A research group wants to prospect near the lunar pole, on ground where loose soil and stones stop small round wheels. It needs a small solar-powered rover on four rimless wheels with lattice legs. The rover carries one payload box at one end and a slim round instrument at the other. It is driven and handled on Earth first, at full weight, and then flies on a lander.

It works by day, in vacuum and abrasive dust, with the sun 10 to 30 degrees high. It must also last through three hours of shadow, but not the lunar night. People will lift it and lean on its payload mounts.

The maker is a small precision machine shop with a foundry partner. It has no metal printer, and the volume pays for no hard tooling. This is a premium product: function and mass come before cost.

| Target or limit | Value |
|---|---|
| Volume | 2 a year |
| Size, wheels at any angle | at most 850 × 550 × 420 mm |
| Mass without payload | at most 11 kg |
| Payload | 0.5 kg |
| Speed | 0.1 m/s |
| Ground clearance, at its lowest | at least 120 mm |
| Firm, even slope, Earth weight | 15° |
| Single step, Earth weight | 100 mm |
| Turning | on the spot |
| Running without sun | 3 h at 30 W |
| Solar power, sun square to the cells | at least 25 W |
| Hand load on a payload mount | 100 N |
| Payload box | four M3 screws, 49 × 47 mm; M8 connector with supply and CAN |
| Round instrument | 16 mm diameter, lying crosswise, at least 200 mm above ground; lead clamp on two M2 screws 35 mm apart |
| Lander plug | round, 12 mm, 24 V; pulls off with 10 N |

# The design

**What Earth weight asks of a wheel without a rim**

At the mass limit the rover and its payload weigh 11.5 kg, so each wheel carries 11.5 × 9.81 / 4 = 28 N. A rimless wheel lifts this load at every step. The lever is the horizontal distance from the axle to the foot it climbs over.

I take three load cases for a wheel:
- a 7 Nm stall
- 70 N on one toe when the rover drops onto it
- 47 N up with 28 N sideways in a skid turn

The last two are for the estimated 9.5 kg without payload. At the mass limit they grow by a fifth, to 85 N, and to 56 N with 34 N.

**How many legs, and how large**

The two wheels of a side turn independently in one plane, so their circles must not meet. With 400 mm between axles and feet at 182.5 mm, the circles clear each other by about 29 mm.

| Choice | Alternative | Why it loses |
|---|---|---|
| Five legs | Four | Clearance falls to about 115 mm with the body pitched, and at the mass limit a 15° slope asks up to 8.4 Nm of a rear wheel, against 7.3 Nm. A larger wheel restores the clearance but raises the torque. |
| Five legs | Six | The hub rises 16 mm instead of 25 mm, but there are 24 castings instead of 20, and the gap between feet shrinks from 184 to 150 mm. |
| Skid steering | Steered wheels | Four more actuators, with motor leads crossing moving joints in dust. |
| Motors in the body | Motors in the hubs | Motors and gear grease would lie outside the warm body, and their leads would have to leave it. |

With five legs the axle stands between 160 and 185 mm high. One turn is five steps of 222 mm, or 1.11 m.

The hooks of both axles face the middle when they are down. The rover therefore behaves alike in both directions, and legs come in two hands.

**Torque at the hub**

On a 15° slope the lever is 184 × sin 45° = 130 mm as a new foot takes over. The body is rigid, so with the wheels out of step one rear wheel can carry half the weight. At the mass limit that asks 56 N × 0.130 m = 7.3 Nm. At the 10 kg that I expect with payload it asks 49 N × 0.130 m = 6.4 Nm. The torque falls as the hub rises over the foot.

A 32 mm brushless motor with a 492:1 planetary gearhead gives 0.017 × 492 × 0.6 = 5 Nm for continuous work. At 24 mNm it gives 7 Nm, under the gearhead's 8 Nm. At 2,950 rpm the wheel turns at 6 rpm. A magnetic detent of 6 mNm holds 0.006 × 492 / 0.6 = 4.9 Nm without power, so at 10 kg a wheel stopped in mid-step on level ground should just stay there: it needs at most 49 N × 0.092 m = 4.5 Nm. At the mass limit it needs 56 N × 0.092 m = 5.2 Nm and can slip. On the 15° slope it can need 6.4 to 7.3 Nm, and on a step more, so a stop there can drop the rover back onto a hand or foot. The detent must hold as much as the drive can lift, and the motor must lift on top of it: from rest, the present one has only (0.024 − 0.006) × 492 × 0.6 = 5.3 Nm left. It is to be tested by cutting the power in mid-lift with the gearhead warm, when friction helps least.

**Keeping wheel loads out of the gearhead**

Two 6902 bearings, 23 mm apart between centres, carry the axle. A toe stands 53 mm outside the wall. The skid turn is the worst case: (47 × 82.5 + 28 × 184) / 23 = 390 N on the outer bearing, or 470 N at the mass limit. On the foot's outer corner, 79 mm out, it is 540 N, against a static rating of about 2 kN.

A 120 N wave spring takes up end play, against 28 to 34 N of side force. A six-lobed spline passes only torque to the gearhead. A labyrinth, a felt ring and a PTFE lip seal stand between the dust and the bearings.

The bearing cartridge comes out from outside, while two M3 screws keep the motor in the wall.

**A leg that can be cast**

Each leg has 61 struts of 2.2 to 3 mm. Welding them from wire would mean hundreds of joints per wheel. I cast the leg in one piece, with wax shot into printed soluble jackets, so there is no die to pay for. The struts flare into webs at the nodes, which avoids sharp forks in the casting.

The root has 0.4 mm of play in its hub pocket, and two 3 mm dowels locate it. At a stall the foot pushes with 7 / 0.184 = 38 N. Over 161 mm, and with the dowels 20 mm apart, each dowel takes about 310 N. Two M3 screws hold the root down against side loads. The lattice itself is to be proven by loading a cast leg at its toe, with the loads of the mass limit.

**A body set by two motors back to back**

Each drive reaches 161 mm inward. Two of them fill a 330 mm wide tray with 8 mm between their ends. Their 42 mm flanges set the 45 mm wall. The tray is 472 mm long.

The lander's socket sits midway along the near wall, in the one strip that no leg sweeps.

**Sun above, warmth below**

Twenty tiles cover a 470 × 322 mm deck: 20 × 2.3 V × 0.7 A = 32 W. A laminate frame with 5 mm posts parts the hot deck from the tray. Blankets close the floor, the deck's underside and the battery. The bare white walls shed heat, and each motor mount has a 10 W heater.

Eight 18650 cells hold 8 × 3.6 × 3.4 = 98 Wh.

**Mounts at the two ends**

Two rails carry the payload box on four lugs. At the other end a portal lifts a saddle 72 mm above the axles for the round instrument. A head block behind the portal takes the screw heads and the lead clamp.

The saddle holds only the lower half of the instrument, which could jump out when the rover drops off a stone or rides the launch. An aluminium keeper therefore bridges it, on two M2 screws. Under the keeper a 2 mm strip of silicone sponge, squeezed to 1.4 mm, presses the instrument down.

| Pieces | Material | Process at two rovers a year |
|---|---|---|
| Legs | alloy steel 42CrMo4 | investment casting, hardened; root ground, tapped |
| Hubs | titanium grade 2 | turned, pockets milled |
| Axles, couplings | alloy steel 42CrMo4 | turned; axles ground, couplings broached |
| Bearing housings | titanium grade 2 | turned; shrinks less than the bearings, so the outer rings stay free in the cold |
| Seal covers, motor mounts | aluminium 7075-T6 | turned, flanges milled |
| Tray, deck, end fittings | aluminium 6061-T6 | milled; top plate laser-cut |
| Spacer frame | phenolic laminate | milled |
| Battery cradle and cover | PA12 | powder printing, so bays and lead channels need no tooling |
| Blankets, seal, pads | insulation fabric, foam | laser-cut |
| Circuit boards | FR4 | reflow soldering |

Motors with gearheads, bearings, seals, cells, tiles, sockets, cameras and radio are bought.

**Leads, assembly and service**

No lead crosses a turning joint. The harness runs round the battery in bonded saddles. A key switch in the far wall arms the rover. A socket at one end takes a stop pendant in ground tests and a bridging plug for flight.

1. End fittings, sockets and cameras go on the empty tray.
2. Motor units are lowered in and screwed to the walls; bearing cartridges follow from outside.
3. Boards and battery go in, then the frame and the deck, held by twelve screws from below.
4. The wheels follow, each with four screws and a clamp collar.
5. The round instrument is laid in its saddle, and the keeper is screwed down over it.

The deck's leads hang in a loop, so it can be lifted for service.

**Check against the brief**

| Target | Verdict |
|---|---|
| Volume | Suited: no hard tooling |
| Size | Met: about 771 × 492 × 370 mm swept, which leaves 58 mm for a wider tray |
| Mass | About 9.5 kg estimated with the 7 Nm drives; to be weighed with harness and the stronger ones |
| Payload 0.5 kg | Met: 5 N on rails sized for 100 N |
| Speed | Met: 0.11 m/s |
| Clearance | Met: about 133 mm, body pitched |
| 15° slope | Torque missed at the 11.5 kg limit, 7.3 Nm against the 7 Nm peak, if the wheels are out of step. At the expected 10 kg it is 6.4 Nm: missed from rest, with 5.3 Nm past the detent, and on the move too close to count on until the rover is weighed and the gearhead's efficiency measured. The drives that the step calls for cure both. Grip to be tested |
| 100 mm step | Missed at Earth weight. With both rear feet on the step they carry up to about 90% of the weight, 51 N each; at 0.17 m that is 8.7 Nm, over the 7 Nm peak. Lunar weight asks a sixth of it. Out of step, one wheel can need 56 N × 0.17 m = 9.6 Nm, so each motor and gearhead must peak at 12 Nm past the detent, a quarter more, and still reach 0.1 m/s on level ground; this adds mass and may widen the tray |
| Turning on the spot | To be tested: on Earth, with the wheels out of step, lifting the hub alone takes up to 4.5 of the 7 Nm peak at 10 kg, and 5.2 Nm at the mass limit. From rest only 5.3 Nm is there, and the feet must also scrub sideways, so this too needs the new drives |
| 3 h at 30 W | 98 / 30 = 3.3 h nominal; to be tested, as the loads cut off at 12.6 V |
| Solar power | 32 W as rated, but 18 V × 1.4 A = 25 W with the cells at 105 °C, so no margin when hot: open until a hot tile is measured |
| 100 N hand load | Not fully shown. The rail sees 110 MPa, against 240 MPa for 6061-T6. Its one root screw takes 100 × 71 / 6 = 1,180 N, or 235 MPa; the 3 mm bracket floor under it is still to be worked out. If one M3 bracket screw took the whole moment it would see 370 MPa, against 450 MPa for class 70. The saddle's two M2.5 screws take 500 N each, or about 150 MPa. Proof test |
| Payload box | Met: 49 × 47 mm, M8 socket with supply and CAN |
| Round instrument | Met: about 220 mm at its lowest, clamp holes 35 mm apart |
| Lander plug | Met by the bought socket's rating: 12 mm, 10 N, and 3 A for the 1.6 A at 24 V |
| Shadow and polar sun | To be tested in vacuum: after an hour of cooling, two hours at a loss of 32 to 40 W take 64 to 80 of the 98 Wh, before other loads |
| Dust and launch | Not shown: the seals must be run in abrasive dust, and the launch loads asked of the buyer and worked through |
| Cost | Not costed |

These weak spots remain:
- The body has no suspension. On rough ground, or with the wheels out of step, one wheel can carry double its share, so on Earth the 7 Nm drives may stall on lower steps too, until stronger ones replace them.
- The flat deck gives only 32 × sin 10° to sin 30°, or 6 to 16 W, under a polar sun. The rover must stop and charge between drives. At 10° a full charge takes at least 98 / 5.6 = 18 h; the buyer must say whether that will do.
- Steel legs weigh more than titanium ones would.
- Instruments ride through a 25 mm rise and fall at every step.
- Only the grip of the keeper's sponge stops the round instrument from sliding crosswise. This is to be tested on a shaker, with the instrument in place.

The 7 Nm drives and 4.9 Nm detents of the model that follows hold up its release. With new ones, the mass must be added up again, and all that carries the torque, from the gearhead's screws to the toes, recalculated for a stall at the motor's full torque, which is 12 Nm plus what it needs to overcome the detent. The driver boards' current limits and fuses must suit the new motors.

design.py (build123d, millimetres) builds the pieces and their assembly, and ends with product, the parts list, where each made piece names the folder of its shop programs. Its other words: bodies: what moves as one, the first standing still; joins: how the copies of a body hold; joints: a tree, each at 0 in the pose drawn; couples: gears, screws, belts and cables; rolls: how it runs on the floor; cables: drawn only; order: each copy with the way it comes from, and how far; show: about six seconds of the product at work; along: threaded on before the wire is fixed; wobbles: wheels off centre; carries: the load of its use; yearly: how many are made in a year; spec: the ratings, loads, sizes and flows of such a product; drives: what moves each axis; tools: tool points with their payload; unit: two parts of one bought reducer or screw. Part 1 of 3:

FILE: design.py
"""Lunar prospecting rover: a flat tray with a solar deck between four rimless wheels of five lattice legs each.

End A is -x and end B is +x. The pieces of the body are drawn from its middle, at the height of the axles.
The pieces of a drive and its wheel are drawn along z, which points outward from the outside of the side wall.
"""
import functools
import math
from itertools import combinations

from build123d import *


# ---------------------------------------------------------------- main sizes
WHEELBASE = 400
FOOT_R = 182.5                    # axle to the middle of the foot's bars
AXLE_Z = FOOT_R + 1.45
LEGS = 5
LEG_DOWN = -90                    # the first leg of each wheel points down
GEAR_RATIO = 492
LEAD_IN = 0.4                     # chamfer of bores and spigots
SLIP = 0.03                       # play of a pilot, off the shaft

# ISO metric threads: pitch, clearance hole, countersink of ISO 10642, and head across, head high, key of ISO 4762
PITCH = {1.6: 0.35, 2: 0.4, 2.5: 0.45, 3: 0.5, 4: 0.7}
CLEAR = {1.6: 1.8, 2: 2.4, 2.5: 2.9, 3: 3.4, 4: 4.5}
SINK = {d: 2.24 * d for d in PITCH}
CAP = {1.6: (3, 1.6, 1.5), 2: (3.8, 2, 1.5), 2.5: (4.5, 2.5, 2), 3: (5.5, 3, 2.5), 4: (7, 4, 3)}
DOWEL_D, DOWEL_PRESS_D, DOWEL_SLIP_D, DOWEL_SLOT = 3, 2.98, 3.05, 4      # ISO 2338

# ---------------------------------------------------------------- leg: x along the leg, y toward its hook, z outward from its root plate
HUB_D, BOSS_D, RIB_W = 54, 32, 1.5
ROOT_T, ROOT_PLAY = 9, 0.4        # the cast root's play in its pocket
ROOT_X = 21.5
ROOT_SCREWS, ROOT_THREAD = [(ROOT_X, -3.8), (ROOT_X, 3.8)], 5.8
# Two dowels in ground holes carry the torque, 310 N each at a stall; the screws only hold the root down
ROOT_DOWELS, ROOT_DOWEL_D, ROOT_DOWEL_CORE, ROOT_DOWEL_DEPTH = [(ROOT_X, -10), (ROOT_X, 10)], 3.02, 2.8, 6
WEB_R = 4.5                       # radius of the webs in the forks of the lattice
ANCHORS = {"r1": (17, 8), "r2": (21, -11), "r3": (24, -4), "r4": (23, 7)}
NODES = {
    **{name: (x, y, 0) for name, (x, y) in ANCHORS.items()},
    **{"p" + name: (x, y, -5) for name, (x, y) in ANCHORS.items()},
    # the dense root
    "q": (34, 9, 23), "y": (39, 8, 16), "x": (37, -3, 8), "w": (40, -16, 7), "z": (36, -24, 11), "v": (46, -29, 12),
    "s": (43, -18, 17), "i": (49, -13, 12), "u": (59, -8, 20), "o": (60, -34, 13), "h": (60, -23, 16), "t": (66, -18, 27),
    "f": (67, -33, 22), "e": (54, 8, 33), "g": (66, -10, 34), "n": (68, -39, 14), "m": (75, -30, 31),
    # the knee and the shank
    "l": (95, -28, 13), "b": (95, -12, 52), "d": (97, -33, 44), "a": (100, -58, 25), "c": (121, -36, 52), "j": (123, -50, 19), "k": (161, -36, 10),
    # the foot: inner, middle and outer heel, and the toe
    "hi": (FOOT_R, -16, 2), "hm": (FOOT_R, -16, 28), "ho": (FOOT_R, -16, 54), "toe": (FOOT_R, 22, 28),
}
STRUTS = {                        # diameter: the pairs of nodes that such struts join
    2.2: "e-q e-y q-y o-f f-t a-n a-d f-m g-e e-u z-v i-h w-i o-h b-g u-t",
    2.6: "toe-ho toe-hi ho-hm hi-hm j-k n-o m-t a-j a-c b-d b-c b-m q-r1 y-x y-r4 x-u w-r3 w-r2 w-z w-o i-u z-r2 v-s g-u u-h q-s",
    3.0: "k-hi k-hm c-d d-m j-l l-n g-m x-r4 x-r3 x-w v-o s-t l-h",
    4.0: "r1-pr1 r2-pr2 r3-pr3 r4-pr4",
}
STRANDS = [                       # bent struts: from, to, diameter, corner, radius of the bend
    ("r1", "r2", 3.0, (21, -2, 9), 6),
    ("a", "hm", 2.6, (163, -57, 32), 45),
    ("c", "ho", 2.4, (161, -43, 54), 25),
    ("l", "k", 3.0, (130, -27, 12), 60),
    ("ho", "toe", 2.4, (FOOT_R, 22, 53), 5),
    ("hi", "toe", 2.4, (FOOT_R, 22, 3), 5),
]

# ---------------------------------------------------------------- hub and drive, along z
ROOT_Z = 25                       # face of the legs' root plates
HUB_BACK, HUB_FACE = 11, 26
HUB_SCREW_R, HUB_SCREW_SEAT, SMALL_HEAD_BORE = 11, 25, 5
STUB_D, STUB_END = 10, 37
COLLAR_D, COLLAR_W = 17, 5
# what follows lies behind the hub
FLANGE_D, FLANGE_BACK, FLANGE_FACE = 28, 8.5, 13.5
DOWEL_AT, HUB_DOWEL_DEPTH = (0, HUB_SCREW_R), 5
LAND_D, NECK_D, NECK_W = 19, 18.4, 1.5            # the seals run on the land; the neck is the grinding wheel's run-out
BEARING_ID, BEARING_OD, BEARING_W = 15, 28, 7     # ISO 15 size 6902, seats k5 and H7
SEAT_D = BEARING_ID + 0.005
OUTER_BEARING_Z, INNER_BEARING_Z = -10, -33
SPACER_L = OUTER_BEARING_Z - INNER_BEARING_Z - BEARING_W
SHOULDER_D, SHOULDER_Z = LAND_D - 2, OUTER_BEARING_Z + BEARING_W      # a cone of 18 degrees leads the seal's lip up from it, to ISO 6194
# The wave spring stands on a shim on the cover's spigot, and presses both bearings against the housing's shoulder: no end play up to 120 N
SPRING_ID, SPRING_L = 25, 2       # fitted
SHIM_ID, SHIM_T = 20, 0.5         # DIN 988
SPIGOT_Z = SHOULDER_Z + SPRING_L + SHIM_T
NUT_D, NUT_W, NUT_PITCH = 25, 5, 1                # DIN 981 KM2, M15 x 1
THREAD_END, TAIL_END = -39, -51
RELIEF_D, RELIEF_Z, RELIEF_W = 13.4, INNER_BEARING_Z - 1, 2
# The axle's tail is a spline of six lobes that slides into the coupling; its flanks bear 14 MPa at a stall
SPLINE_D, SPLINE_ROOT, FLUTE_R, LOBES = 13, 10, 2, 6
SHAFT_D, SHAFT_END = 8, -54       # gearhead shaft
KEY_W, KEY_L, KEY_DEPTH, KEYWAY_R, KEY_Z = 2, 12, 1.2, 5, -61.5       # DIN 6885 A 2 x 2 x 12
PILOT_D, WALL_BORE = 34, 38       # H7: in the motor mount for the housing, and in the wall for the mount
SQUARE, SQUARE_D, BOLT_SQUARE = 42, 55, 32        # flanges: across flats, across corners, M4 pitch
HOUSING_T, COVER_T, HOUSING_END = 4, 3, -36
COVER_SCREWS = [(18, 8), (-18, -8)]
SEAL_D, SEAL_PRESS, SEAL_W, SEAL_Z = 25, 0.08, 4, SPIGOT_Z + 0.5
FELT_D, FELT_W, FELT_FREE, FELT_Z = 24, 3, 4, SEAL_Z + SEAL_W
PAD_T = 6                         # the side wall at a drive
MOUNT_T, MOUNT_D, MOUNT_WALL, MOUNT_TOP = 8, 38, 6, -0.5
MOUNT_W, MOUNT_SCREW_XS = 53, (-23.5, 23.5)       # two screws of its own keep the motor in the wall while the cartridge is out
GEAR_FACE, GEAR_PILOT_D, GEAR_SCREW_R = -72, 20, 13   # 32 mm gearhead: four M3 on a 26 mm circle
MOTOR_D, GEAR_END, MOTOR_END, BRAKE_END, ENCODER_END = 32, -127, -145, -153, -161
COUPLING_D, COUPLING_Z, COUPLING_TOP = 19, -68, THREAD_END - 0.5
STOP_D, STOP_TOP, CHIP_D = 6, SHAFT_END + 1, 13.5 # a web stops the coupling on the shaft's end; the groove above it takes the broach's chips
SLIT_W, SLIT_Z = 2, -56           # the middle of the cross slit
PINCH_AT, PINCH_BORE, PINCH_ACCESS = (-6.5, 3.5, -61), 6, 7           # seat of the screw that clamps the coupling on the gearhead's shaft
MAGNET_ID, MAGNET_D, MAGNET_W, MAGNET_Z = 17, 26, 4, SHAFT_END
# The sensor's chip lies 1 mm off the magnet's mid-plane, where the two fields in its own plane are alike: 46 mT round the axle and 50 mT along it
CHIP_Z = MAGNET_Z + MAGNET_W / 2 - 1
FLAT_Y, FLAT_END, WINDOW_W, SENSOR_THREAD = 16, -44, 14, 4.2      # seat of the angle sensor
SENSOR_SCREWS = [(-4.5, GEAR_FACE + 3), (4.5, GEAR_FACE + 3)]
BAND_Z, BAND_W, BAND_GAP, BAND_STAT = -29, 26, 6, (8, 4, 14)      # the foil heater round each motor mount, and the thermostat on top of it

# Turned outlines: (diameter, z, chamfer) round the section
HUB_OUTLINE = [
    (FLANGE_D, HUB_BACK, LEAD_IN), (HUB_D, HUB_BACK, LEAD_IN), (HUB_D, ROOT_Z, 0), (BOSS_D, ROOT_Z, 0), (BOSS_D, HUB_FACE, 0.6),
    (STUB_D + 0.2, HUB_FACE, 0), (STUB_D + 0.2, FLANGE_FACE, LEAD_IN), (FLANGE_D, FLANGE_FACE, 0)]
AXLE_OUTLINE = [
    (0, TAIL_END, 0), (SPLINE_D, TAIL_END, 0.8), (SPLINE_D, THREAD_END, 0), (BEARING_ID, THREAD_END + 1, 0),
    (BEARING_ID, RELIEF_Z, 0), (RELIEF_D, RELIEF_Z, 0), (RELIEF_D, RELIEF_Z + RELIEF_W, 0), (SEAT_D, RELIEF_Z + RELIEF_W, 0),
    (SEAT_D, SHOULDER_Z, 0), (SHOULDER_D, SHOULDER_Z, 0), (LAND_D, SEAL_Z, 0), (LAND_D, FLANGE_BACK - NECK_W, 0), (NECK_D, FLANGE_BACK - NECK_W, 0), (NECK_D, FLANGE_BACK, 0),
    (FLANGE_D - SLIP, FLANGE_BACK, LEAD_IN), (FLANGE_D - SLIP, FLANGE_FACE, 0.6), (STUB_D, FLANGE_FACE, 0), (STUB_D, STUB_END, 0.6), (0, STUB_END, 0)]
HOUSING_OUTLINE = [
    (NUT_D + 1, HOUSING_END, 0), (PILOT_D - SLIP, HOUSING_END, 0.8), (PILOT_D - SLIP, 0, 0), (SQUARE_D, 0, 0), (SQUARE_D, HOUSING_T, 0),
    (BEARING_OD, HOUSING_T, 0.6), (BEARING_OD, INNER_BEARING_Z, 0), (NUT_D + 1, INNER_BEARING_Z, 0)]
COVER_TOP = HOUSING_T + COVER_T
COVER_OUTLINE = [
    (SEAL_D, SPIGOT_Z, 0.3), (BEARING_OD - SLIP, SPIGOT_Z, LEAD_IN), (BEARING_OD - SLIP, HOUSING_T, 0),
    (SQUARE_D, HOUSING_T, 0), (SQUARE_D, COVER_TOP, 0), (BOSS_D, COVER_TOP, 0), (BOSS_D, HUB_BACK - 0.5, 0), (FLANGE_D + 1, HUB_BACK - 0.5, 0),
    (FLANGE_D + 1, FLANGE_BACK - 0.5, 0), (LAND_D + 1, FLANGE_BACK - 0.5, 0), (LAND_D + 1, FELT_Z + FELT_W, 0), (FELT_D, FELT_Z + FELT_W, 0),
    (FELT_D, FELT_Z, 0), (SEAL_D, FELT_Z, 0)]
MOUNT_OUTLINE = [
    (GEAR_PILOT_D, GEAR_FACE, LEAD_IN), (MOUNT_D, GEAR_FACE, LEAD_IN), (MOUNT_D, -PAD_T - MOUNT_T, 0), (SQUARE_D, -PAD_T - MOUNT_T, 0), (SQUARE_D, -PAD_T, 0),
    (WALL_BORE - SLIP, -PAD_T, 0), (WALL_BORE - SLIP, MOUNT_TOP, 0.6), (PILOT_D, MOUNT_TOP, 0.6), (PILOT_D, GEAR_FACE + MOUNT_WALL, 0), (GEAR_PILOT_D, GEAR_FACE + MOUNT_WALL, 0)]
SPLINE_BORE = SPLINE_ROOT + 2 * SLIP
COUPLING_OUTLINE = [
    (SHAFT_D, COUPLING_Z, LEAD_IN), (COUPLING_D, COUPLING_Z, LEAD_IN), (COUPLING_D, MAGNET_Z, 0), (MAGNET_ID - 0.05, MAGNET_Z, 0),
    (MAGNET_ID - 0.05, COUPLING_TOP, LEAD_IN), (SPLINE_BORE, COUPLING_TOP, 1.8), (SPLINE_BORE, TAIL_END, 0), (CHIP_D, TAIL_END, 0), (CHIP_D, STOP_TOP, 0),
    (STOP_D, STOP_TOP, 0), (STOP_D, SHAFT_END, 0), (SHAFT_D, SHAFT_END, 0)]
SPACER_EDGE = 0.3
INNER_SPACER = (BEARING_ID + 0.1, 18, SPACER_L)                  # bore, outside, length

# ---------------------------------------------------------------- tray
END_X, WALL_Y, TRAY_R = 236, 165, 8
TRAY_BOTTOM, TRAY_TOP = -23, 22
PORT_D, PORT_SQUARE = 12, 27
PORT_SCREW_BORE, PORT_SCREW_SEAT = 3.3, 2.2       # the four holes round a port are wide enough for its black screws
# the inside of the tray
WALL_T, END_T, FLOOR_T, POCKET_R = 2.5, 5, 1.5, 6.5
FLOOR_Z = TRAY_BOTTOM + FLOOR_T
RIB_X, RIB_T, RIB_TOP = 140, 3, -5
STUD_D, STUD_TOP, STUD_THREAD = 7, -13.5, 6.5
PORT_PAD_T, PORT_FLANGE_T = 5, 4
SCREW_INSET, DECK_SCREW_SEAT, DECK_SCREW_BORE, DOWEL_DEPTH = 7.5, 13, 6, 6.5
SIDE_SCREW_XS, END_SCREW_Y, END_DOWEL_Y = (74, 112), 110, 102
DECK_SCREWS = ([(s * x, t * (WALL_Y - SCREW_INSET)) for x in SIDE_SCREW_XS for s in (-1, 1) for t in (-1, 1)]
               + [(s * (END_X - SCREW_INSET), t * END_SCREW_Y) for s in (-1, 1) for t in (-1, 1)])
DECK_DOWELS = [(s * (END_X - SCREW_INSET), END_DOWEL_Y) for s in (-1, 1)]       # both on the far side, so that the deck fits one way only
CAMERA_Z, LENS_D, LENS_HOLE_D, CAMERA_SCREW_Y = -9, 10, 10.2, 9.5
# The M8 sockets in the end walls, well clear of the legs: places (end, y, z). Their backs stand 11 mm from the drives, for the leads
PANEL = {"Stop socket": [(1, -36, -11)], "Payload socket": [(-1, 36, -11), (1, 36, -11)]}
PANEL_D, PANEL_PITCH, PANEL_L, PANEL_HEAD = 10, 1, 9, 3           # M10 x 1; length behind the wall's face, and before it
M8_D, M8_INSERT_D, M8_DEPTH = 8, 5.2, 8                           # IEC 61076-2-104
# The key switch and the vent stand in the far wall, on either side of its port, each under a nut
SWITCH_X, VENT_X, PANEL_PLAY, PANEL_NUT_T = -44, 44, 0.2, 4
SWITCH_D, SWITCH_FLAT, SWITCH_L, SWITCH_AF = 16, 7, 26, 19        # M16 x 1; a flat on top keeps it from turning with its key
TERMINAL_X, TERMINAL_L = 4, 7     # the two solder lugs on its back
# The vent's bore of 177 mm2 lets the hull's 6.7 litres out: under 2 kPa stay inside in an ascent, or 26 MPa in the floor
VENT_D, VENT_PITCH, VENT_AF, VENT_BORE, VENT_L, VENT_THREAD, VENT_WINDOW = 20, 1.5, 24, 15, 20, 8, 9.5
BELLY_INSET, LINER_INSET = 4.5, 18                # the blankets under the floor and under the deck, from the tray's outline

# ---------------------------------------------------------------- solar deck
FRAME_T, FRAME_W, POST_H, POST_D, DUST_SEAL_T = 2, 16, 5, 4.5, 7
POST_XS, POST_YS = (-200, -160, -40, 0, 40, 160, 200), (-140, -60, -20, 20, 60, 140)
POST_INSET = 6.5
LAND_X, LAND_Y, LAND_W = (65, 121), (96, 116), 6.5
DECK_Z = TRAY_TOP + FRAME_T + POST_H
DECK_L, DECK_W, DECK_T = 470, 322, 5
SKIN_T, DECK_RIB, DECK_POCKET_R = 1.2, 2, 5.5
DECK_RIM = 12
COLUMN_PITCH, TILE_L, TILE_W, TILE_T, TILE_CLIP = 117.5, 115, 62.5, 8, 5
ROW_GAPS = (1, 5, 1, 1.5)
TILE_Z = DECK_Z + DECK_T
COLUMN_XS = [COLUMN_PITCH * (k - 1.5) for k in range(4)]
ROW_YS = [(k - 2) * TILE_W + sum(ROW_GAPS[:k]) - sum(ROW_GAPS) / 2 for k in range(5)]
GROMMET_Y, GROMMET_D, WIRE_D = (ROW_YS[1] + ROW_YS[2]) / 2, 6, 1      # for the antenna's lead
TILE_PAD_X, TILE_HOLE_D = 29, 6   # a tile's two solder pads lie on its back, each over a hole in the deck
TILE_HOLES = [(x + s * TILE_PAD_X, y) for x in COLUMN_XS for y in ROW_YS for s in (-1, 1)]
ANTENNA_AT, ANTENNA = (224.5, -61), (17, 37, 5)

# ---------------------------------------------------------------- fittings of end A
BRACKET_Z, BRACKET_TOP, BRACKET_OUT, BRACKET_Y = 1, 11, 22, (-42, 72)
TAB_OUT, TAB_W, TAB_HOLE, TAB_HOLE_D = 35, 15, (-261, 65), 5
BRACKET_SCREWS, BRACKET_DOWELS = [(y, 6) for y in (-12, 12, 48)], [(y, 6) for y in (-22, 62)]       # (y, z)
FITTING_SEAT, FITTING_BORE, FITTING_DOWEL_DEPTH = 11.5, 6, 5.5        # both fittings are screwed on from outside
RAIL_Y, RAIL_W, RAIL_H, RAIL_L, RAIL_IN = 32.5, 11, 7, 83, 12
RAIL_ROOT_X = -END_X - BRACKET_OUT + RAIL_IN
RAIL_HOLES, RAIL_LUGS, LUG_D, LUG_OUT = (15, 77), (20, 69), 10, 9   # from the root
LUG_R, LUG_BOSS_D, LUG_BOSS_H = 2.2, 7, 1         # the corners of a square lug, and the boss on each lug
RAIL_SCREW, RAIL_THREAD, FITTING_THREAD = 6, 4.2, 7

# ---------------------------------------------------------------- fittings of end B
PORTAL_X, PORTAL_T, PORTAL_Y, PORTAL_TOP, PORTAL_FOOT = 242, 10, 61, 78, 20
PORTAL_FACE = PORTAL_X + PORTAL_T
PORTAL_SCREWS = [(s * (PORTAL_Y - PORTAL_T / 2), z) for s in (-1, 1) for z in (5, 15)]
PORTAL_DOWELS = [(s * (PORTAL_Y - PORTAL_T / 2), PORTAL_FOOT / 2) for s in (-1, 1)]
HEAD_X, HEAD_Y, HEAD_TOP, HEAD_T, CHEEK_X, CHEEK_Z = 224, 21, 75, 10, 236, 46
HEAD_HOLES = [(227.5, -17.5), (227.5, 17.5)]
TIE_YS, TIE_Z, TIE_SEAT, TIE_THREAD = (-5, 5), 71.5, 232, 5.8      # screws from the head block through the portal into the saddle
SADDLE_AT, SADDLE_R, SADDLE_T, SADDLE_W = (269, 72), 8, 4, 26
PAD_X, PAD_W, PAD_Z = (277, 287), 50, (64, 74)
PIN_HOLE_D, PAD_HOLES, PLATE_HOLE = 2, [(283.5, -22), (283.5, 22)], (257.5, 5)
PLATE_T, PLATE_THREAD = 2, 4.8
PLATE_OUTLINE = [(246.5, 29), (250, 29), (260.5, 18), (260.5, -76), (250, -76), (250, -PORTAL_Y), (246.5, -PORTAL_Y)]
PLATE_SCREWS = {"portal": [(249.5, y) for y in (13, -11, -38)], "saddle": [(257.5, -10)], "gusset": [(257.5, y) for y in (-44, -62)]}
GUSSET_Y, GUSSET_OUT, GUSSET_Z = (-67, -40), 262, (58, 71)
GUSSET_SCREW = (PORTAL_T / 2 - PORTAL_Y, PORTAL_TOP - PORTAL_T / 2)      # through the portal's corner
# The keeper bridges the saddle from the top plate to the pad; the instrument squeezes the sponge under its roof to 1.4 mm
KEEPER_XS, KEEPER_W, KEEPER_ROOF = (254, 262, 278.5, 281, 287), 7, SADDLE_AT[1] + SADDLE_R + 1.4
KEEPER_SCREWS = [(257.5, 83.5), (284, 79.5)]      # (x, height of the seat)
KEEPER_PAD = (12, 6, 2)

# ---------------------------------------------------------------- battery and boards
CELL_D, CELL_L, CELL_PITCH, CELLS, CELL_Z = 18.6, 65.2, 20, 8, -8       # IEC 18650, at its largest
CELL_YS = [CELL_PITCH * (k - (CELLS - 1) / 2) for k in range(CELLS)]
# The cells come with tags, to which the straps are soldered, where a battery shop would weld strip to the cans
TAG_T, TAG_W, TAG_TOP = 0.2, 5, 17                # the top, from the cell's axis
STRAP_T, STRAP_H, STRAP_X = 0.5, 6, CELL_L / 2 + TAG_T
STRAP_Z = CELL_Z + TAG_TOP - STRAP_H / 2
HEATER_T, HEATER_W, HEATER_DRAPE, HEATER_LEAD_X = 0.3, 62, 5.2, 30       # the foil follows each cell down to so far above its axis
STAT_D, STAT_L = 4, 16            # the survival thermostat, which lies on the foil between the two middle cells
FOAM_T, FOAM_GAP, LID_T, CLAMP_T, CLAMP_W, CLAMP_FOOT, CLAMP_WALL = 4, 2.6, 7, 5, 56, 5.5, 3
LID_Z = CELL_Z + CELL_D / 2 + HEATER_T + FOAM_GAP # under the cover's lid
PACK_TOP = LID_Z + LID_T
CLAMP_Z = PACK_TOP + FOAM_GAP
PACK_W, PACK_L, EARS_L, BAY_D = CELL_L + 8, 164, 189, 19.2
PACK_WALL, PACK_PLAY, LEAD_WAY = 1.5, 0.2, 3      # the cover's wall, its play in the clamp, and its channels and notches for the leads
PROTECTION, PROTECTION_Z = (24, 130, 3), LID_Z + PACK_WALL        # the protection board lies sunk in the lid
WELL, PIGTAIL_Y = (7, 8), -78     # the wells through which its leads are soldered to the straps, and where its plug's leads leave the pack
# Steel sleeves in the cradle's ears take the screws' preload, 90 MPa at 1.2 kN; the ears are thinner, and carry none of it
SLEEVE_D, SLEEVE_L, EAR_T = 6, CELL_Z - STUD_TOP, 5
SLEEVE_OUTLINE = [(CLEAR[3], 0, 0), (SLEEVE_D, 0, SPACER_EDGE), (SLEEVE_D, SLEEVE_L, SPACER_EDGE), (CLEAR[3], SLEEVE_L, 0)]
# The cradle touches the floor with six small feet only, and blankets close round the pack: 15 K/W to the tray
CRADLE_Z, CRADLE_FOOT_D, CRADLE_FEET = -19, 4, [(x, y) for x in (-30, 30) for y in (-60, 0, 60)]
BLANKET_T, BLANKET_L, BLANKET_SIDE_L, BLANKET_Z, BLANKET_HEM = 2, 190, 172, CLAMP_Z + CLAMP_T, FLOOR_Z + 0.5
BLANKET_HOLE_D, BLANKET_NOTCH = 7, (PIGTAIL_Y + LEAD_WAY, PACK_TOP + 1)       # over each screw; the corner (y, z) of the notch for the leads
BATTERY_SCREWS = [(x, y) for x in (-20, 20) for y in (-89, 89)]
BOARD_T = 1.6
BOARD_L, BOARD_W, BOARD_HOLES = 90, 56, [(x, y) for x in (-40, 40) for y in (-23, 23)]
BOARD_PLACES = {"power": (-82, -115, 0), "charger": (82, -115, 0), "computer": (82, 115, 0), "driver A": (-99, 0, 90), "driver B": (99, 0, -90)}
SOCKETS = {                       # where the sockets stand on each board; those of different jobs differ in series or in their number of pins
    "power": {"battery": (30, 10), "arm": (9, -11), "charge": (25, -23), "feed A": (5, 22), "feed B": (19, 22), "link": (-12, 22),
              "stop": (-28, 21), "heater": (6, -22), "drive heaters": (-31, 4)},
    "charger": {"solar": (24, -22), "ground": (8, -22), "charge": (-25.25, -22), "thermistor": (-28, 22), "survival": (-16, 23)},
    "computer": {"link": (-27, 22), "can A": (-27, -22), "can B": (0, -22), "radio": (-14, -22), "camera A": (-11, 22), "camera B": (27, -22), "test": (3, 22)},
    "driver": {"feed": (0, 20), "can": (27, -22), "payload": (14, -22), "motor 1": (-29.5, 21), "motor 2": (29.5, 21), "encoder 1": (-15.5, 22),
               "encoder 2": (15.5, 22), "angle 1": (-39, 0), "angle 2": (39, 0)},
}
SENSOR_L, SENSOR_W = 26, 18
SENSOR_Z = GEAR_FACE + SENSOR_L / 2
SENSOR_SOCKET = (0, -1)
RADIO_AT, RADIO, RADIO_SCREW_X = (-92, 115), (50, 34, 10), 29
LANE_X, LANE_Y, HARNESS_Z = 59, 112, 12          # the harness runs round the battery
CLIPS = [(s * LANE_X, y, 0) for s in (-1, 1) for y in (-55, 0, 55)] + [(x, s * LANE_Y, 90) for x in (-20, 20) for s in (-1, 1)]

UP, DOWN = (Align.CENTER, Align.CENTER, Align.MIN), (Align.CENTER, Align.CENTER, Align.MAX)


# ================================================================ features that many pieces share
def broken(outline):
    """The points (diameter, z) of a turned outline, with its chamfers cut."""
    points = []
    for k, (d, z, size) in enumerate(outline):
        for other in (outline[k - 1], outline[(k + 1) % len(outline)]) if size else [None]:
            way = Vector(other[0] - d, other[1] - z).normalized() if other else Vector()
            points.append((d + 2 * size * way.X, z + size * way.Y))
    return points


def turn(outline):
    """Revolves a turned outline about z."""
    with BuildSketch(Plane.XZ) as section:
        Polygon(*[(d / 2, z) for d, z in broken(outline)], align=None)
    revolve(section.sketch, Axis.Z)


def ring(bore, outside, z0, z1, edge=0):
    """The outline of a plain ring, or of a disc."""
    return [(bore, z0, edge * (bore > 0)), (outside, z0, edge), (outside, z1, edge), (bore, z1, edge * (bore > 0))]


def drilled(d, depth):
    Cylinder(d / 2, depth, align=DOWN, mode=Mode.SUBTRACT)


def bored(d, depth):
    """A fitted hole with its lead-in."""
    drilled(d, depth)
    Cone(d / 2, d / 2 + LEAD_IN, LEAD_IN, align=DOWN, mode=Mode.SUBTRACT)


def tapped(d, depth):
    """A blind thread, with its core hole 1.5 pitches deeper."""
    drilled(d, depth)
    drilled(d - PITCH[d], depth + 1.5 * PITCH[d])


def sunk(d, depth):
    """A clearance hole, countersunk for ISO 10642."""
    drilled(CLEAR[d], depth)
    Cone(d / 2, SINK[d] / 2, (SINK[d] - d) / 2, align=DOWN, mode=Mode.SUBTRACT)


def facing(z_dir, *points):
    """Places for holes or screws whose mouths look along z_dir."""
    return [Plane(point, z_dir=z_dir).location for point in points]


def circle_of(radius, count=4, start=45):
    return [(radius * math.cos(a), radius * math.sin(a)) for a in (math.radians(start + 360 * k / count) for k in range(count))]


def square_of(side):
    return [(x * side / 2, y * side / 2) for x in (-1, 1) for y in (-1, 1)]


def dowel_seats(z_dir, first, second, depth):
    """A round hole for the first dowel, and for the second a slot that points at it, both with a lead-in."""
    with Locations(*facing(z_dir, first)):
        bored(DOWEL_SLIP_D, depth)
    for wider, deep, taper in ((0, depth, 0), (2 * LEAD_IN, LEAD_IN, 45)):
        with BuildSketch(Plane(second, x_dir=Vector(second) - Vector(first), z_dir=z_dir).reverse()) as slot:
            SlotOverall(DOWEL_SLOT + wider, DOWEL_SLIP_D + wider)
        extrude(slot.sketch, deep, taper=taper, mode=Mode.SUBTRACT)


# ================================================================ legs
def around(axis, a, b):
    """The angle from a to b about an axis, 0 to 2 pi."""
    return math.atan2(axis.dot(a.cross(b)), a.dot(b) - a.dot(axis) * b.dot(axis)) % math.tau


def level(v, axis):
    """The unit vector of v square to an axis."""
    return (v - axis * v.dot(axis)).normalized()


def swung(v, axis, angle):
    return level(v, axis) * math.cos(angle) + axis.cross(level(v, axis)) * math.sin(angle)


def poles_of(ways):
    """The directions in which three or more struts of a node meet, each with the numbers of those struts."""
    poles = []
    for trio in combinations(range(len(ways)), 3):
        a, b, c = (ways[i] for i in trio)
        normal = (b - a).cross(c - a).normalized()
        for m in (normal, -normal):
            if all(m.dot(way - a) < 1e-6 for way in ways):
                same = [p for p in poles if p[0].dot(m) > 0.9]
                poles = [p for p in poles if p not in same]
                poles.append((sum((p[0] for p in same), m).normalized(), set(trio).union(*(p[1] for p in same))))
    return poles


def blend(centre, arms):
    """The skin of one node. arms: direction, radius and free length of each strut.

    Each strut flares out to the seams that it shares with its neighbours. A seam runs from pole to pole, and reaches far
    into a narrow fork, as a web. Gives the faces, and how far from the centre each strut is a plain round bar again.
    """
    ways = [arm[0] for arm in arms]
    poles = poles_of(ways)

    def reach(m, between, web):
        r, room = max(arms[i][1] for i in between) + 0.15, min(arms[i][2] for i in between)
        sine = math.sqrt(1 - max(0, *(m.dot(ways[i]) for i in between)) ** 2)
        return m * max(min((r + web) / sine - web, 0.28 * room), r / sine)

    def seam(i, first, second):
        (p, start), (q, end) = ((m, reach(m, between, 1)) for m, between in (first, second))
        out = swung(p, ways[i], around(ways[i], p, q) / 2)
        j = max((j for j in range(len(arms)) if j != i), key=lambda j: ways[j].dot(out) / (1 - ways[j].dot(ways[i])))
        side, fork = (ways[i] - ways[j]).normalized(), ways[i] + ways[j]
        span = around(side, p, q)
        narrow = ways[i].dot(ways[j]) > 0.3 and 0.1 < around(side, p, fork) < span - 0.1
        mid = fork.normalized() if narrow else swung(p, side, span / 2)
        crotch, lever = reach(mid, (i, j), WEB_R), min(start.length, end.length) * math.tan(span / 4) * 4 / 3
        pulls = [start + side.cross(p) * lever, end - side.cross(q) * lever]
        lift = mid * (crotch - (start + end + (pulls[0] + pulls[1]) * 3) / 8).dot(mid) * 4 / 3
        return [start, pulls[0] + lift, pulls[1] + lift, end], [start, crotch, crotch, end], side

    faces, plain = [], []
    for i, (way, r, room) in enumerate(arms):
        own = [pole for pole in poles if i in pole[1]]
        own = own[:1] + sorted(own[1:], key=lambda pole: around(way, own[0][0], pole[0]))
        seams = [seam(i, *pair) for pair in zip(own, own[1:] + own[:1])]
        top = max(v.dot(way) for _, marks, _ in seams for v in marks)
        plain.append(max(min(top + min(2.5 + top / 2, 6), 0.46 * room), top + 0.6))
        for edge, marks, side in seams:
            a, b, span = level(edge[0], way), level(edge[3], way), around(way, edge[0], edge[3])
            weight = (1 + 2 * math.cos(span / 2)) / 3
            lever = r * 2 * math.sin(span / 2) / (3 * weight)
            arc = [way * plain[i] + v for v in (a * r, a * r + way.cross(a) * lever, b * r - way.cross(b) * lever, b * r)]
            leaves = (level(way, edge[0].normalized()), side, side, level(way, edge[3].normalized()))
            rows = []
            for on_edge, mark, leave, on_arc in zip(edge, marks, leaves, arc):
                run, gap = plain[i] - mark.dot(way), mark.cross(way).length - r
                step = min(0.35 * run, (0.1 + 0.5 * gap) / max(leave.cross(way).length, 0.1))
                rows.append([centre + v for v in (on_edge, on_edge + leave * step, on_arc - way * run / 2, on_arc)])
            faces.append(Face.make_bezier_surface([list(row) for row in zip(*rows)], [[1] * 4] * 2 + [[1, weight, weight, 1]] * 2))
    return faces, plain


@functools.cache
def lattice():
    """The struts of a leg as one solid: round bars, straight or with one bend, that flow into each other at the nodes."""
    nodes = {name: Vector(at) for name, at in NODES.items()}
    bars = [(*pair.split("-"), d, None, 0) for d, pairs in STRUTS.items() for pair in pairs.split()] + STRANDS
    lines = [[nodes[a], Vector(corner), nodes[b]] if corner else [nodes[a], nodes[b]] for a, b, _, corner, _ in bars]
    rooms = [(nodes[a] - nodes[b]).length * (0.6 if corner else 1) for a, b, _, corner, _ in bars]
    faces = []
    for name, centre in nodes.items():
        ends = [(k, end) for k, bar in enumerate(bars) for end in (0, -1) if bar[-end] == name]
        arms = [((lines[k][-2 if end else 1] - centre).normalized(), bars[k][2] / 2, rooms[k]) for k, end in ends]
        if len(arms) == 1:
            faces.append(Face(Wire.make_circle(arms[0][1], Plane(centre, z_dir=arms[0][0]))))
            continue
        skin, plain = blend(centre, arms)
        faces += skin
        for (k, end), arm, length in zip(ends, arms, plain):
            lines[k][end] = centre + arm[0] * length
    for (_, _, d, corner, bend), line in zip(bars, lines):
        path = Wire.make_polygon(line, close=False)
        if corner:
            path = path.fillet_2d(bend, [path.vertices().sort_by_distance(corner)[0]])
        faces += Shell.sweep(Wire.make_circle(d / 2, Plane(line[0], z_dir=line[1] - line[0])), path).faces()
    return Solid(Shell(faces))


def sector(play, outside):
    """A fifth of the hub, between its boss and two ribs."""
    half = math.radians(180 / LEGS)
    apex = (RIB_W / 2 + play) / math.sin(half)
    with BuildSketch() as outline:
        Circle(outside / 2)
        Circle(BOSS_D / 2 + play, mode=Mode.SUBTRACT)
        Polygon((apex, 0), (apex + HUB_D, -HUB_D * math.tan(half)), (apex + HUB_D, HUB_D * math.tan(half)), align=None, mode=Mode.INTERSECT)
        fillet(outline.vertices().sort_by(Axis.X)[:2], 1.6)
    return outline.sketch


@functools.cache
def make_leg_a():
    with BuildPart() as leg:
        extrude(sector(ROOT_PLAY, HUB_D), -ROOT_T)
        add(lattice())
        with Locations(*facing((0, 0, -1), *[(x, y, -ROOT_T) for x, y in ROOT_SCREWS])):
            tapped(3, ROOT_THREAD)
        with Locations(*facing((0, 0, -1), *[(x, y, -ROOT_T) for x, y in ROOT_DOWELS])):
            bored(ROOT_DOWEL_D, ROOT_DOWEL_DEPTH)
            drilled(ROOT_DOWEL_CORE, ROOT_DOWEL_DEPTH + 1)
    return leg.part


def make_leg_b():
    with BuildPart() as leg:
        add(make_leg_a())
        mirror(about=Plane.XZ, mode=Mode.REPLACE)
    return leg.part


# ================================================================ hub and drive
LEG_PLACES = [Rot(0, 0, LEG_DOWN + 360 * k / LEGS) for k in range(LEGS)]
LEG_SCREWS = [place * Pos(x, y, HUB_BACK) * Rot(180, 0, 0) for place in LEG_PLACES for x, y in ROOT_SCREWS]
LEG_DOWELS = [place * Pos(x, y, HUB_BACK) for place in LEG_PLACES for x, y in ROOT_DOWELS]


def hub_pockets():
    with BuildSketch(Plane.XY.offset(ROOT_Z - ROOT_T)) as pockets:
        with Locations(*LEG_PLACES):
            add(sector(0, HUB_D + 4))
    return pockets.sketch


def make_hub():
    with BuildPart() as hub:
        turn(HUB_OUTLINE)
        extrude(hub_pockets(), ROOT_T, mode=Mode.SUBTRACT)
        with Locations(*LEG_SCREWS):
            sunk(3, ROOT_Z - ROOT_T - HUB_BACK)
        with Locations(*facing((0, 0, -1), *[place.position for place in LEG_DOWELS])):
            bored(DOWEL_PRESS_D, ROOT_Z - ROOT_T - HUB_BACK)
        with Locations(*[(x, y, HUB_FACE) for x, y in circle_of(HUB_SCREW_R)]):
            drilled(SMALL_HEAD_BORE, HUB_FACE - HUB_SCREW_SEAT)
            drilled(CLEAR[2.5], HUB_FACE - FLANGE_FACE)
        with Locations(*facing((0, 0, -1), (*DOWEL_AT, FLANGE_FACE))):
            drilled(DOWEL_SLIP_D, HUB_DOWEL_DEPTH)
    return hub.part


def spline(play=0):
    """The section of the axle's tail or, with play, of its seat; a lobe points along +x."""
    with BuildSketch() as section:
        Circle(SPLINE_D / 2 + play)
        with PolarLocations(SPLINE_ROOT / 2 + FLUTE_R, LOBES, 180 / LOBES):
            Circle(FLUTE_R - play, mode=Mode.SUBTRACT)
    return section.sketch


def make_axle():
    with BuildPart() as axle:
        turn(AXLE_OUTLINE)
        with Locations(*[(x, y, THREAD_END) for x, y in circle_of(SPLINE_ROOT / 2 + FLUTE_R, LOBES, 180 / LOBES)]):
            drilled(2 * FLUTE_R, THREAD_END - TAIL_END)
        with Locations(*[(x, y, FLANGE_FACE) for x, y in circle_of(HUB_SCREW_R)]):
            drilled(2.5, FLANGE_FACE - FLANGE_BACK)
        with Locations((*DOWEL_AT, FLANGE_FACE)):
            drilled(DOWEL_PRESS_D, FLANGE_FACE - FLANGE_BACK)
    return axle.part


def squared(top, d, depth, width=SQUARE):
    """Cuts four flats on a turned flange, and drills its corners."""
    Box(width, SQUARE, 400, mode=Mode.INTERSECT)
    with Locations(*[(x, y, top) for x, y in square_of(BOLT_SQUARE)]):
        drilled(d, depth)


def make_bearing_housing():
    with BuildPart() as housing:
        turn(HOUSING_OUTLINE)
        squared(HOUSING_T, CLEAR[4], HOUSING_T)
        with Locations(*[(x, y, HOUSING_T) for x, y in COVER_SCREWS]):
            drilled(2, HOUSING_T)
    return housing.part


def make_seal_cover():
    """Holds the lip seal and the felt; its nose stands round the axle's flange as a labyrinth."""
    with BuildPart() as cover:
        turn(COVER_OUTLINE)
        squared(COVER_TOP, CLEAR[4], COVER_T)
        with Locations(*[(x, y, COVER_TOP) for x, y in COVER_SCREWS]):
            drilled(CLEAR[2], COVER_T)
    return cover.part


def sensor_window():
    """With a notch through which the driver reaches the coupling's screw."""
    with BuildSketch(Plane.XZ.offset(-FLAT_Y)) as window:
        with Locations((0, FLAT_END)):
            RectangleRounded(WINDOW_W, FLAT_END - GEAR_FACE - MOUNT_WALL, 1.6, align=(Align.CENTER, Align.MAX))
        with Locations(PINCH_AT[::2]):
            Circle(PINCH_ACCESS / 2)
    return window.sketch


def make_motor_mount():
    with BuildPart() as mount:
        turn(MOUNT_OUTLINE)
        squared(-PAD_T, 4, MOUNT_T, MOUNT_W)
        with Locations(*[(x, 0, -PAD_T) for x in MOUNT_SCREW_XS]):
            drilled(3, MOUNT_T)
        with Locations(*[(x, y, GEAR_FACE + MOUNT_WALL) for x, y in circle_of(GEAR_SCREW_R)]):
            drilled(CLEAR[3], MOUNT_WALL)
        with Locations((0, FLAT_Y, FLAT_END)):
            Box(MOUNT_D, 5, FLAT_END - GEAR_FACE, align=(Align.CENTER, Align.MIN, Align.MAX), mode=Mode.SUBTRACT)
        extrude(sensor_window(), FLAT_Y / 2, mode=Mode.SUBTRACT)
        with Locations(*facing((0, 1, 0), *[(x, FLAT_Y, z) for x, z in SENSOR_SCREWS])):
            tapped(2, SENSOR_THREAD)
    return mount.part


def make_coupling():
    """A slit hub that is keyed and clamped on the gearhead's shaft, with a splined seat for the axle."""
    x, y, z = PINCH_AT
    with BuildPart() as coupling:
        turn(COUPLING_OUTLINE)
        extrude(Pos(0, 0, TAIL_END) * spline(SLIP), COUPLING_TOP - TAIL_END, mode=Mode.SUBTRACT)
        with Locations((0, 0, COUPLING_Z)):
            Box(KEYWAY_R, KEY_W, STOP_TOP - COUPLING_Z, align=(Align.MIN, Align.CENTER, Align.MIN), mode=Mode.SUBTRACT)
            Box(COUPLING_D, SLIT_W, SLIT_Z - COUPLING_Z, align=(Align.MAX, Align.CENTER, Align.MIN), mode=Mode.SUBTRACT)
        with Locations((0, 0, SLIT_Z)):
            Box(COUPLING_D, COUPLING_D, SLIT_W, align=(Align.MAX, Align.CENTER, Align.CENTER), mode=Mode.SUBTRACT)
        with Locations(*facing((0, 1, 0), (x, COUPLING_D / 2, z))):
            drilled(PINCH_BORE, COUPLING_D / 2 - y)
            drilled(CLEAR[3], COUPLING_D / 2)
            drilled(3, COUPLING_D)
    return coupling.part


def make_ring(bore, outside, length, edge=0):
    with BuildPart() as piece:
        turn(ring(bore, outside, 0, length, edge))
    return piece.part


def make_inner_spacer():
    return make_ring(*INNER_SPACER, SPACER_EDGE)


# ================================================================ tray
def on_board(name, x, y):
    """A point of a board, in the tray."""
    at_x, at_y, angle = BOARD_PLACES[name]
    point = Vector(x, y).rotate(Axis.Z, angle)
    return round(at_x + point.X, 3), round(at_y + point.Y, 3)


BOARD_SCREWS = [on_board(name, *hole) for name in BOARD_PLACES for hole in BOARD_HOLES]
RADIO_SCREWS = [(RADIO_AT[0] + s * RADIO_SCREW_X, RADIO_AT[1]) for s in (-1, 1)]
STUDS = BOARD_SCREWS + RADIO_SCREWS + BATTERY_SCREWS
FITTING_SCREWS = [(-1, *at) for at in BRACKET_SCREWS] + [(1, *at) for at in PORTAL_SCREWS]
FITTING_DOWELS = [(-1, *at) for at in BRACKET_DOWELS] + [(1, *at) for at in PORTAL_DOWELS]


def on_ends(places, out=0):
    """The places (end, y, z) on the outside of the end walls, or so far out from it."""
    return [facing((end, 0, 0), (end * (END_X + out), y, z))[0] for end, y, z in places]


def inner_wall():
    """A quarter of the wall's inside, from the port to the middle of the end: pads and bosses rise from it on ramps, those of the bosses at 45 degrees."""
    side, end, boss = WALL_Y - WALL_T, END_X - WALL_T, SCREW_INSET + 4.5 - WALL_T
    port, drive = PORT_SQUARE / 2 + 7, WHEELBASE / 2 - MOUNT_W / 2 - 3
    points = [(port, WALL_Y - PORT_PAD_T), (port + 6, side)]
    for x in SIDE_SCREW_XS:
        points += [(x - 3 - boss, side), (x - 3, side - boss), (x + 3, side - boss), (x + 3 + boss, side)]
    points += [(drive - 6, side), (drive, WALL_Y - PAD_T), (end, WALL_Y - PAD_T)]
    return points + [(end, END_SCREW_Y + 3 + boss), (end - boss, END_SCREW_Y + 3), (end - boss, END_DOWEL_Y - 3), (END_X - END_T, END_DOWEL_Y - 3 - boss + END_T - WALL_T)]


def room(*halves):
    """Pockets with round corners, each from its half on the +y side."""
    with BuildSketch() as pockets:
        for half in halves:
            Polygon(*[(x, -y) for x, y in half], *half[::-1], align=None)
        fillet(pockets.vertices(), POCKET_R)
    return pockets.sketch


def tray_rooms():
    """The inside above the ribs, and the three bays between them."""
    quarter = inner_wall()
    wall = [(-x, y) for x, y in quarter[::-1]] + quarter
    side, near, far = WALL_Y - WALL_T, RIB_X - RIB_T / 2, RIB_X + RIB_T / 2
    bays = ([p for p in wall if p[0] < -far] + [(-far, side)], [(-near, side)] + [p for p in wall if abs(p[0]) < near] + [(near, side)],
            [(far, side)] + [p for p in wall if p[0] > far])
    return room(wall), room(*bays)


def switch_section(play=0):
    """The key switch's barrel or, with play, its hole."""
    with BuildSketch() as section:
        Circle((SWITCH_D + play) / 2)
        with Locations((0, SWITCH_FLAT + play / 2)):
            Rectangle(SWITCH_D, SWITCH_D, align=(Align.CENTER, Align.MIN), mode=Mode.SUBTRACT)
        fillet(section.vertices().group_by(Axis.Y)[-1], 2.2)
    return section.sketch


def on_far_wall(x):
    """A place on the outside of the far wall, with y up."""
    return Plane((x, WALL_Y, 0), x_dir=(-1, 0, 0), z_dir=(0, 1, 0)).location

def make_tray():
    inside, bays = tray_rooms()
    with BuildPart() as tray:
        with BuildSketch(Plane.XY.offset(TRAY_BOTTOM)):
            RectangleRounded(2 * END_X, 2 * WALL_Y, TRAY_R)
        extrude(amount=TRAY_TOP - TRAY_BOTTOM)
        extrude(Pos(0, 0, RIB_TOP) * inside, TRAY_TOP - RIB_TOP, mode=Mode.SUBTRACT)
        extrude(Pos(0, 0, FLOOR_Z) * bays, RIB_TOP - FLOOR_Z, mode=Mode.SUBTRACT)
        with Locations(*[(x, y, STUD_TOP) for x, y in STUDS]):
            Cylinder(STUD_D / 2, STUD_TOP - FLOOR_Z, align=DOWN)
            tapped(3, STUD_THREAD)
        with Locations(*facing((0, 0, -1), *[(x, y, TRAY_BOTTOM) for x, y in DECK_SCREWS])):
            drilled(DECK_SCREW_BORE, DECK_SCREW_SEAT - TRAY_BOTTOM)
            drilled(CLEAR[3], TRAY_TOP - TRAY_BOTTOM)
        with Locations(*[(x, y, TRAY_TOP) for x, y in DECK_DOWELS]):
            drilled(DOWEL_PRESS_D, DOWEL_DEPTH)
        for s in (-1, 1):
            for x in (-WHEELBASE / 2, WHEELBASE / 2):
                with Locations(*facing((0, s, 0), (x, s * WALL_Y, 0))):
                    bored(WALL_BORE, PAD_T)
                    with GridLocations(BOLT_SQUARE, BOLT_SQUARE, 2, 2):
                        drilled(CLEAR[4], PAD_T)
                with Locations(*facing((0, s, 0), *[(x + aside, s * WALL_Y, 0) for aside in MOUNT_SCREW_XS])):
                    sunk(3, PAD_T)
            with Locations(*facing((0, s, 0), (0, s * WALL_Y, 0))):
                drilled(PORT_D, PORT_PAD_T)
                with GridLocations(PORT_SQUARE, PORT_SQUARE, 2, 2):
                    drilled(PORT_SCREW_BORE, PORT_SCREW_SEAT)
                    drilled(CLEAR[1.6], PORT_PAD_T)
            with Locations(*facing((s, 0, 0), (s * END_X, 0, CAMERA_Z))):
                drilled(LENS_HOLE_D, END_T)
            with Locations(*facing((s, 0, 0), *[(s * END_X, y, CAMERA_Z) for y in (-CAMERA_SCREW_Y, CAMERA_SCREW_Y)])):
                sunk(2, END_T)
        for d, places in ((3, FITTING_SCREWS), (DOWEL_PRESS_D, FITTING_DOWELS), *[(PANEL_D, places) for places in PANEL.values()]):
            with Locations(*on_ends(places)):
                drilled(d, END_T)
        extrude(on_far_wall(SWITCH_X) * switch_section(PANEL_PLAY), WALL_T, dir=(0, -1, 0), mode=Mode.SUBTRACT)
        with Locations(on_far_wall(VENT_X)):
            drilled(VENT_D + PANEL_PLAY, WALL_T)
    return tray.part


def make_belly_blanket():
    """Keeps the hot or the cold ground from the floor, and is notched round the deck's screws"""
    with BuildPart() as blanket:
        with BuildSketch():
            add(inset(BELLY_INSET, TRAY_R))
            with Locations(*DECK_SCREWS):
                RectangleRounded(DECK_SCREW_BORE + 4, DECK_SCREW_BORE + 4, 2, mode=Mode.SUBTRACT)
        extrude(amount=BLANKET_T)
    return blanket.part


# ================================================================ solar deck
def posts():
    """What the deck stands on: round posts, and longer lands where the screws pass."""
    with BuildSketch() as plan:
        with Locations(*[(x, s * (WALL_Y - POST_INSET)) for x in POST_XS for s in (-1, 1)]):
            Circle(POST_D / 2)
        with Locations(*[(s * (END_X - POST_INSET), y) for y in POST_YS for s in (-1, 1)]):
            Circle(POST_D / 2)
        with GridLocations(sum(LAND_X), 2 * (WALL_Y - SCREW_INSET), 2, 2):
            RectangleRounded(LAND_X[1] - LAND_X[0], LAND_W, 1)
        with GridLocations(2 * (END_X - SCREW_INSET), sum(LAND_Y), 2, 2):
            RectangleRounded(LAND_W, LAND_Y[1] - LAND_Y[0], 1)
    return plan.sketch


def inset(by, radius):
    """The tray's outline, drawn in."""
    return RectangleRounded(2 * (END_X - by), 2 * (WALL_Y - by), radius, mode=Mode.PRIVATE)


def make_spacer_frame():
    """Of laminate, so that little heat passes between the deck and the tray."""
    with BuildPart() as frame:
        with BuildSketch():
            add(inset(0, TRAY_R))
            add(inset(FRAME_W, POCKET_R), mode=Mode.SUBTRACT)
        extrude(amount=FRAME_T)
        extrude(posts(), FRAME_T + POST_H)
        with Locations(*[(x, y, FRAME_T + POST_H) for x, y in DECK_SCREWS + DECK_DOWELS]):
            drilled(CLEAR[3], FRAME_T + POST_H)
    return frame.part


def make_dust_seal():
    """Black, low-outgassing silicone sponge, bonded to the frame behind the posts; the deck squeezes it to their height."""
    with BuildPart() as seal:
        with BuildSketch():
            add(inset(SCREW_INSET, 3))
            add(inset(FRAME_W, POCKET_R), mode=Mode.SUBTRACT)
            for post in posts().faces():
                add(Face(post.outer_wire().offset_2d(0.3)), mode=Mode.SUBTRACT)
        extrude(amount=DUST_SEAL_T)
    return seal.part


def deck_pockets():
    """Between ribs that run under the seams and the middles of the tiles."""
    xs = [DECK_RIM - DECK_L / 2, *[COLUMN_PITCH * k / 2 for k in range(-3, 4)], DECK_L / 2 - DECK_RIM]
    ys = [DECK_RIM - DECK_W / 2, *[GROMMET_Y * k for k in (3, 1, -1, -3)], DECK_W / 2 - DECK_RIM]
    with BuildSketch() as plan:
        for x0, x1 in zip(xs, xs[1:]):
            for y0, y1 in zip(ys, ys[1:]):
                with Locations(((x0 + x1) / 2, (y0 + y1) / 2)):
                    RectangleRounded(x1 - x0 - DECK_RIB, y1 - y0 - DECK_RIB, DECK_POCKET_R + 2)
    return plan.sketch


def make_deck():
    with BuildPart() as deck:
        with BuildSketch():
            RectangleRounded(DECK_L, DECK_W, 4)
        extrude(amount=DECK_T)
        extrude(deck_pockets(), DECK_T - SKIN_T, mode=Mode.SUBTRACT)
        for d, holes in ((3, DECK_SCREWS), (TILE_HOLE_D, TILE_HOLES), (GROMMET_D, [(0, GROMMET_Y)])):
            with Locations(*[(x, y, DECK_T) for x, y in holes]):
                drilled(d, DECK_T)
        dowel_seats((0, 0, -1), *[(x, y, 0) for x, y in DECK_DOWELS], DECK_T)
    return deck.part


def make_deck_blanket():
    """Lies on the deck's ribs. The tiles are soldered through its holes, which also let the air out of the pockets"""
    with BuildPart() as blanket:
        with BuildSketch():
            add(inset(LINER_INSET, POCKET_R))
            for d, places in ((TILE_HOLE_D, TILE_HOLES), (GROMMET_D + 4, [(0, GROMMET_Y)])):
                with Locations(*places):
                    Circle(d / 2, mode=Mode.SUBTRACT)
        extrude(amount=BLANKET_T)
    return blanket.part


def make_solar_tile():
    """Half a cell under cover glass, on its backing; the two corners on its -y side are clipped."""
    with BuildPart() as tile:
        with BuildSketch() as plan:
            Rectangle(TILE_L, TILE_W)
            chamfer(plan.vertices().group_by(Axis.Y)[0], TILE_CLIP)
        extrude(amount=TILE_T)
        chamfer(tile.edges().group_by(Axis.Z)[-1], 0.3)
    return tile.part


# ================================================================ fittings of the two ends
def fitting_holes(end, screws, dowels, thickness):
    """Counterbores from outside, and the dowels' seats in the face that lies on the wall."""
    with Locations(*on_ends([(end, y, z) for y, z in screws], thickness)):
        drilled(FITTING_BORE, thickness - FITTING_SEAT)
        drilled(CLEAR[3], thickness)
    dowel_seats((-end, 0, 0), *[(end * END_X, y, z) for y, z in dowels], FITTING_DOWEL_DEPTH)


def make_rail_bracket():
    out, tab = -END_X - BRACKET_OUT, BRACKET_Y[1] - TAB_W
    with BuildPart() as bracket:
        with BuildSketch(Plane.XY.offset(BRACKET_Z)) as plan:
            Polygon((-END_X, BRACKET_Y[0]), (-END_X, BRACKET_Y[1]), (-END_X - TAB_OUT, BRACKET_Y[1]), (-END_X - TAB_OUT, tab), (out, tab), (out, BRACKET_Y[0]), align=None)
            fillet(plan.vertices().filter_by_position(Axis.X, -END_X - TAB_OUT, out), 2.2)
        extrude(amount=BRACKET_TOP - BRACKET_Z)
        with BuildSketch(Plane.XY.offset(BRACKET_TOP - RAIL_H)):
            with Locations(*[(RAIL_ROOT_X - RAIL_IN, y) for y in (-RAIL_Y, RAIL_Y)]):
                RectangleRounded(2 * RAIL_IN + 0.2, RAIL_W + 0.1, 2.2)
        extrude(amount=RAIL_H, mode=Mode.SUBTRACT)
        with Locations(*facing((0, 0, -1), *[(RAIL_ROOT_X - RAIL_SCREW, y, BRACKET_Z) for y in (-RAIL_Y, RAIL_Y)])):
            sunk(3, BRACKET_TOP - BRACKET_Z)
        with Locations((*TAB_HOLE, BRACKET_TOP)):
            drilled(TAB_HOLE_D, BRACKET_TOP - BRACKET_Z)
        fitting_holes(-1, BRACKET_SCREWS, BRACKET_DOWELS, BRACKET_OUT)
    return bracket.part


def rail(hand):
    """A payload rail along -x from its root, with two lugs toward the other rail: round on the near one, square on the far one."""
    with BuildPart() as bar:
        with BuildSketch() as plan:
            RectangleRounded(RAIL_L, RAIL_W, 2.4, align=(Align.MAX, Align.CENTER))
            with Locations(*[(-x, hand * LUG_OUT / 2) for x in RAIL_LUGS]):
                if hand > 0:
                    SlotCenterToCenter(LUG_OUT, LUG_D, rotation=90)
                else:
                    RectangleRounded(LUG_D, LUG_OUT + LUG_D, LUG_R)
            fillet([v for v in plan.vertices() if abs(v.Y - hand * RAIL_W / 2) < 1e-3 and 3 < -v.X < RAIL_L - 3], 2.1)
        extrude(amount=RAIL_H)
        with Locations(*[(-x, hand * LUG_OUT, RAIL_H + LUG_BOSS_H) for x in RAIL_LUGS]):
            Cylinder(LUG_BOSS_D / 2, LUG_BOSS_H, align=DOWN)
            drilled(CLEAR[3], RAIL_H + LUG_BOSS_H)
        with Locations(*[(-x, 0, RAIL_H) for x in RAIL_HOLES]):
            drilled(CLEAR[3], RAIL_H)
        with Locations(*facing((0, 0, -1), (-RAIL_SCREW, 0, 0))):
            tapped(3, RAIL_THREAD)
    return bar.part


def make_near_rail():
    return rail(1)


def make_far_rail():
    return rail(-1)


def plate_threads(key):
    with Locations(*[(x, y, PORTAL_TOP) for x, y in PLATE_SCREWS[key]]):
        tapped(2, PLATE_THREAD)
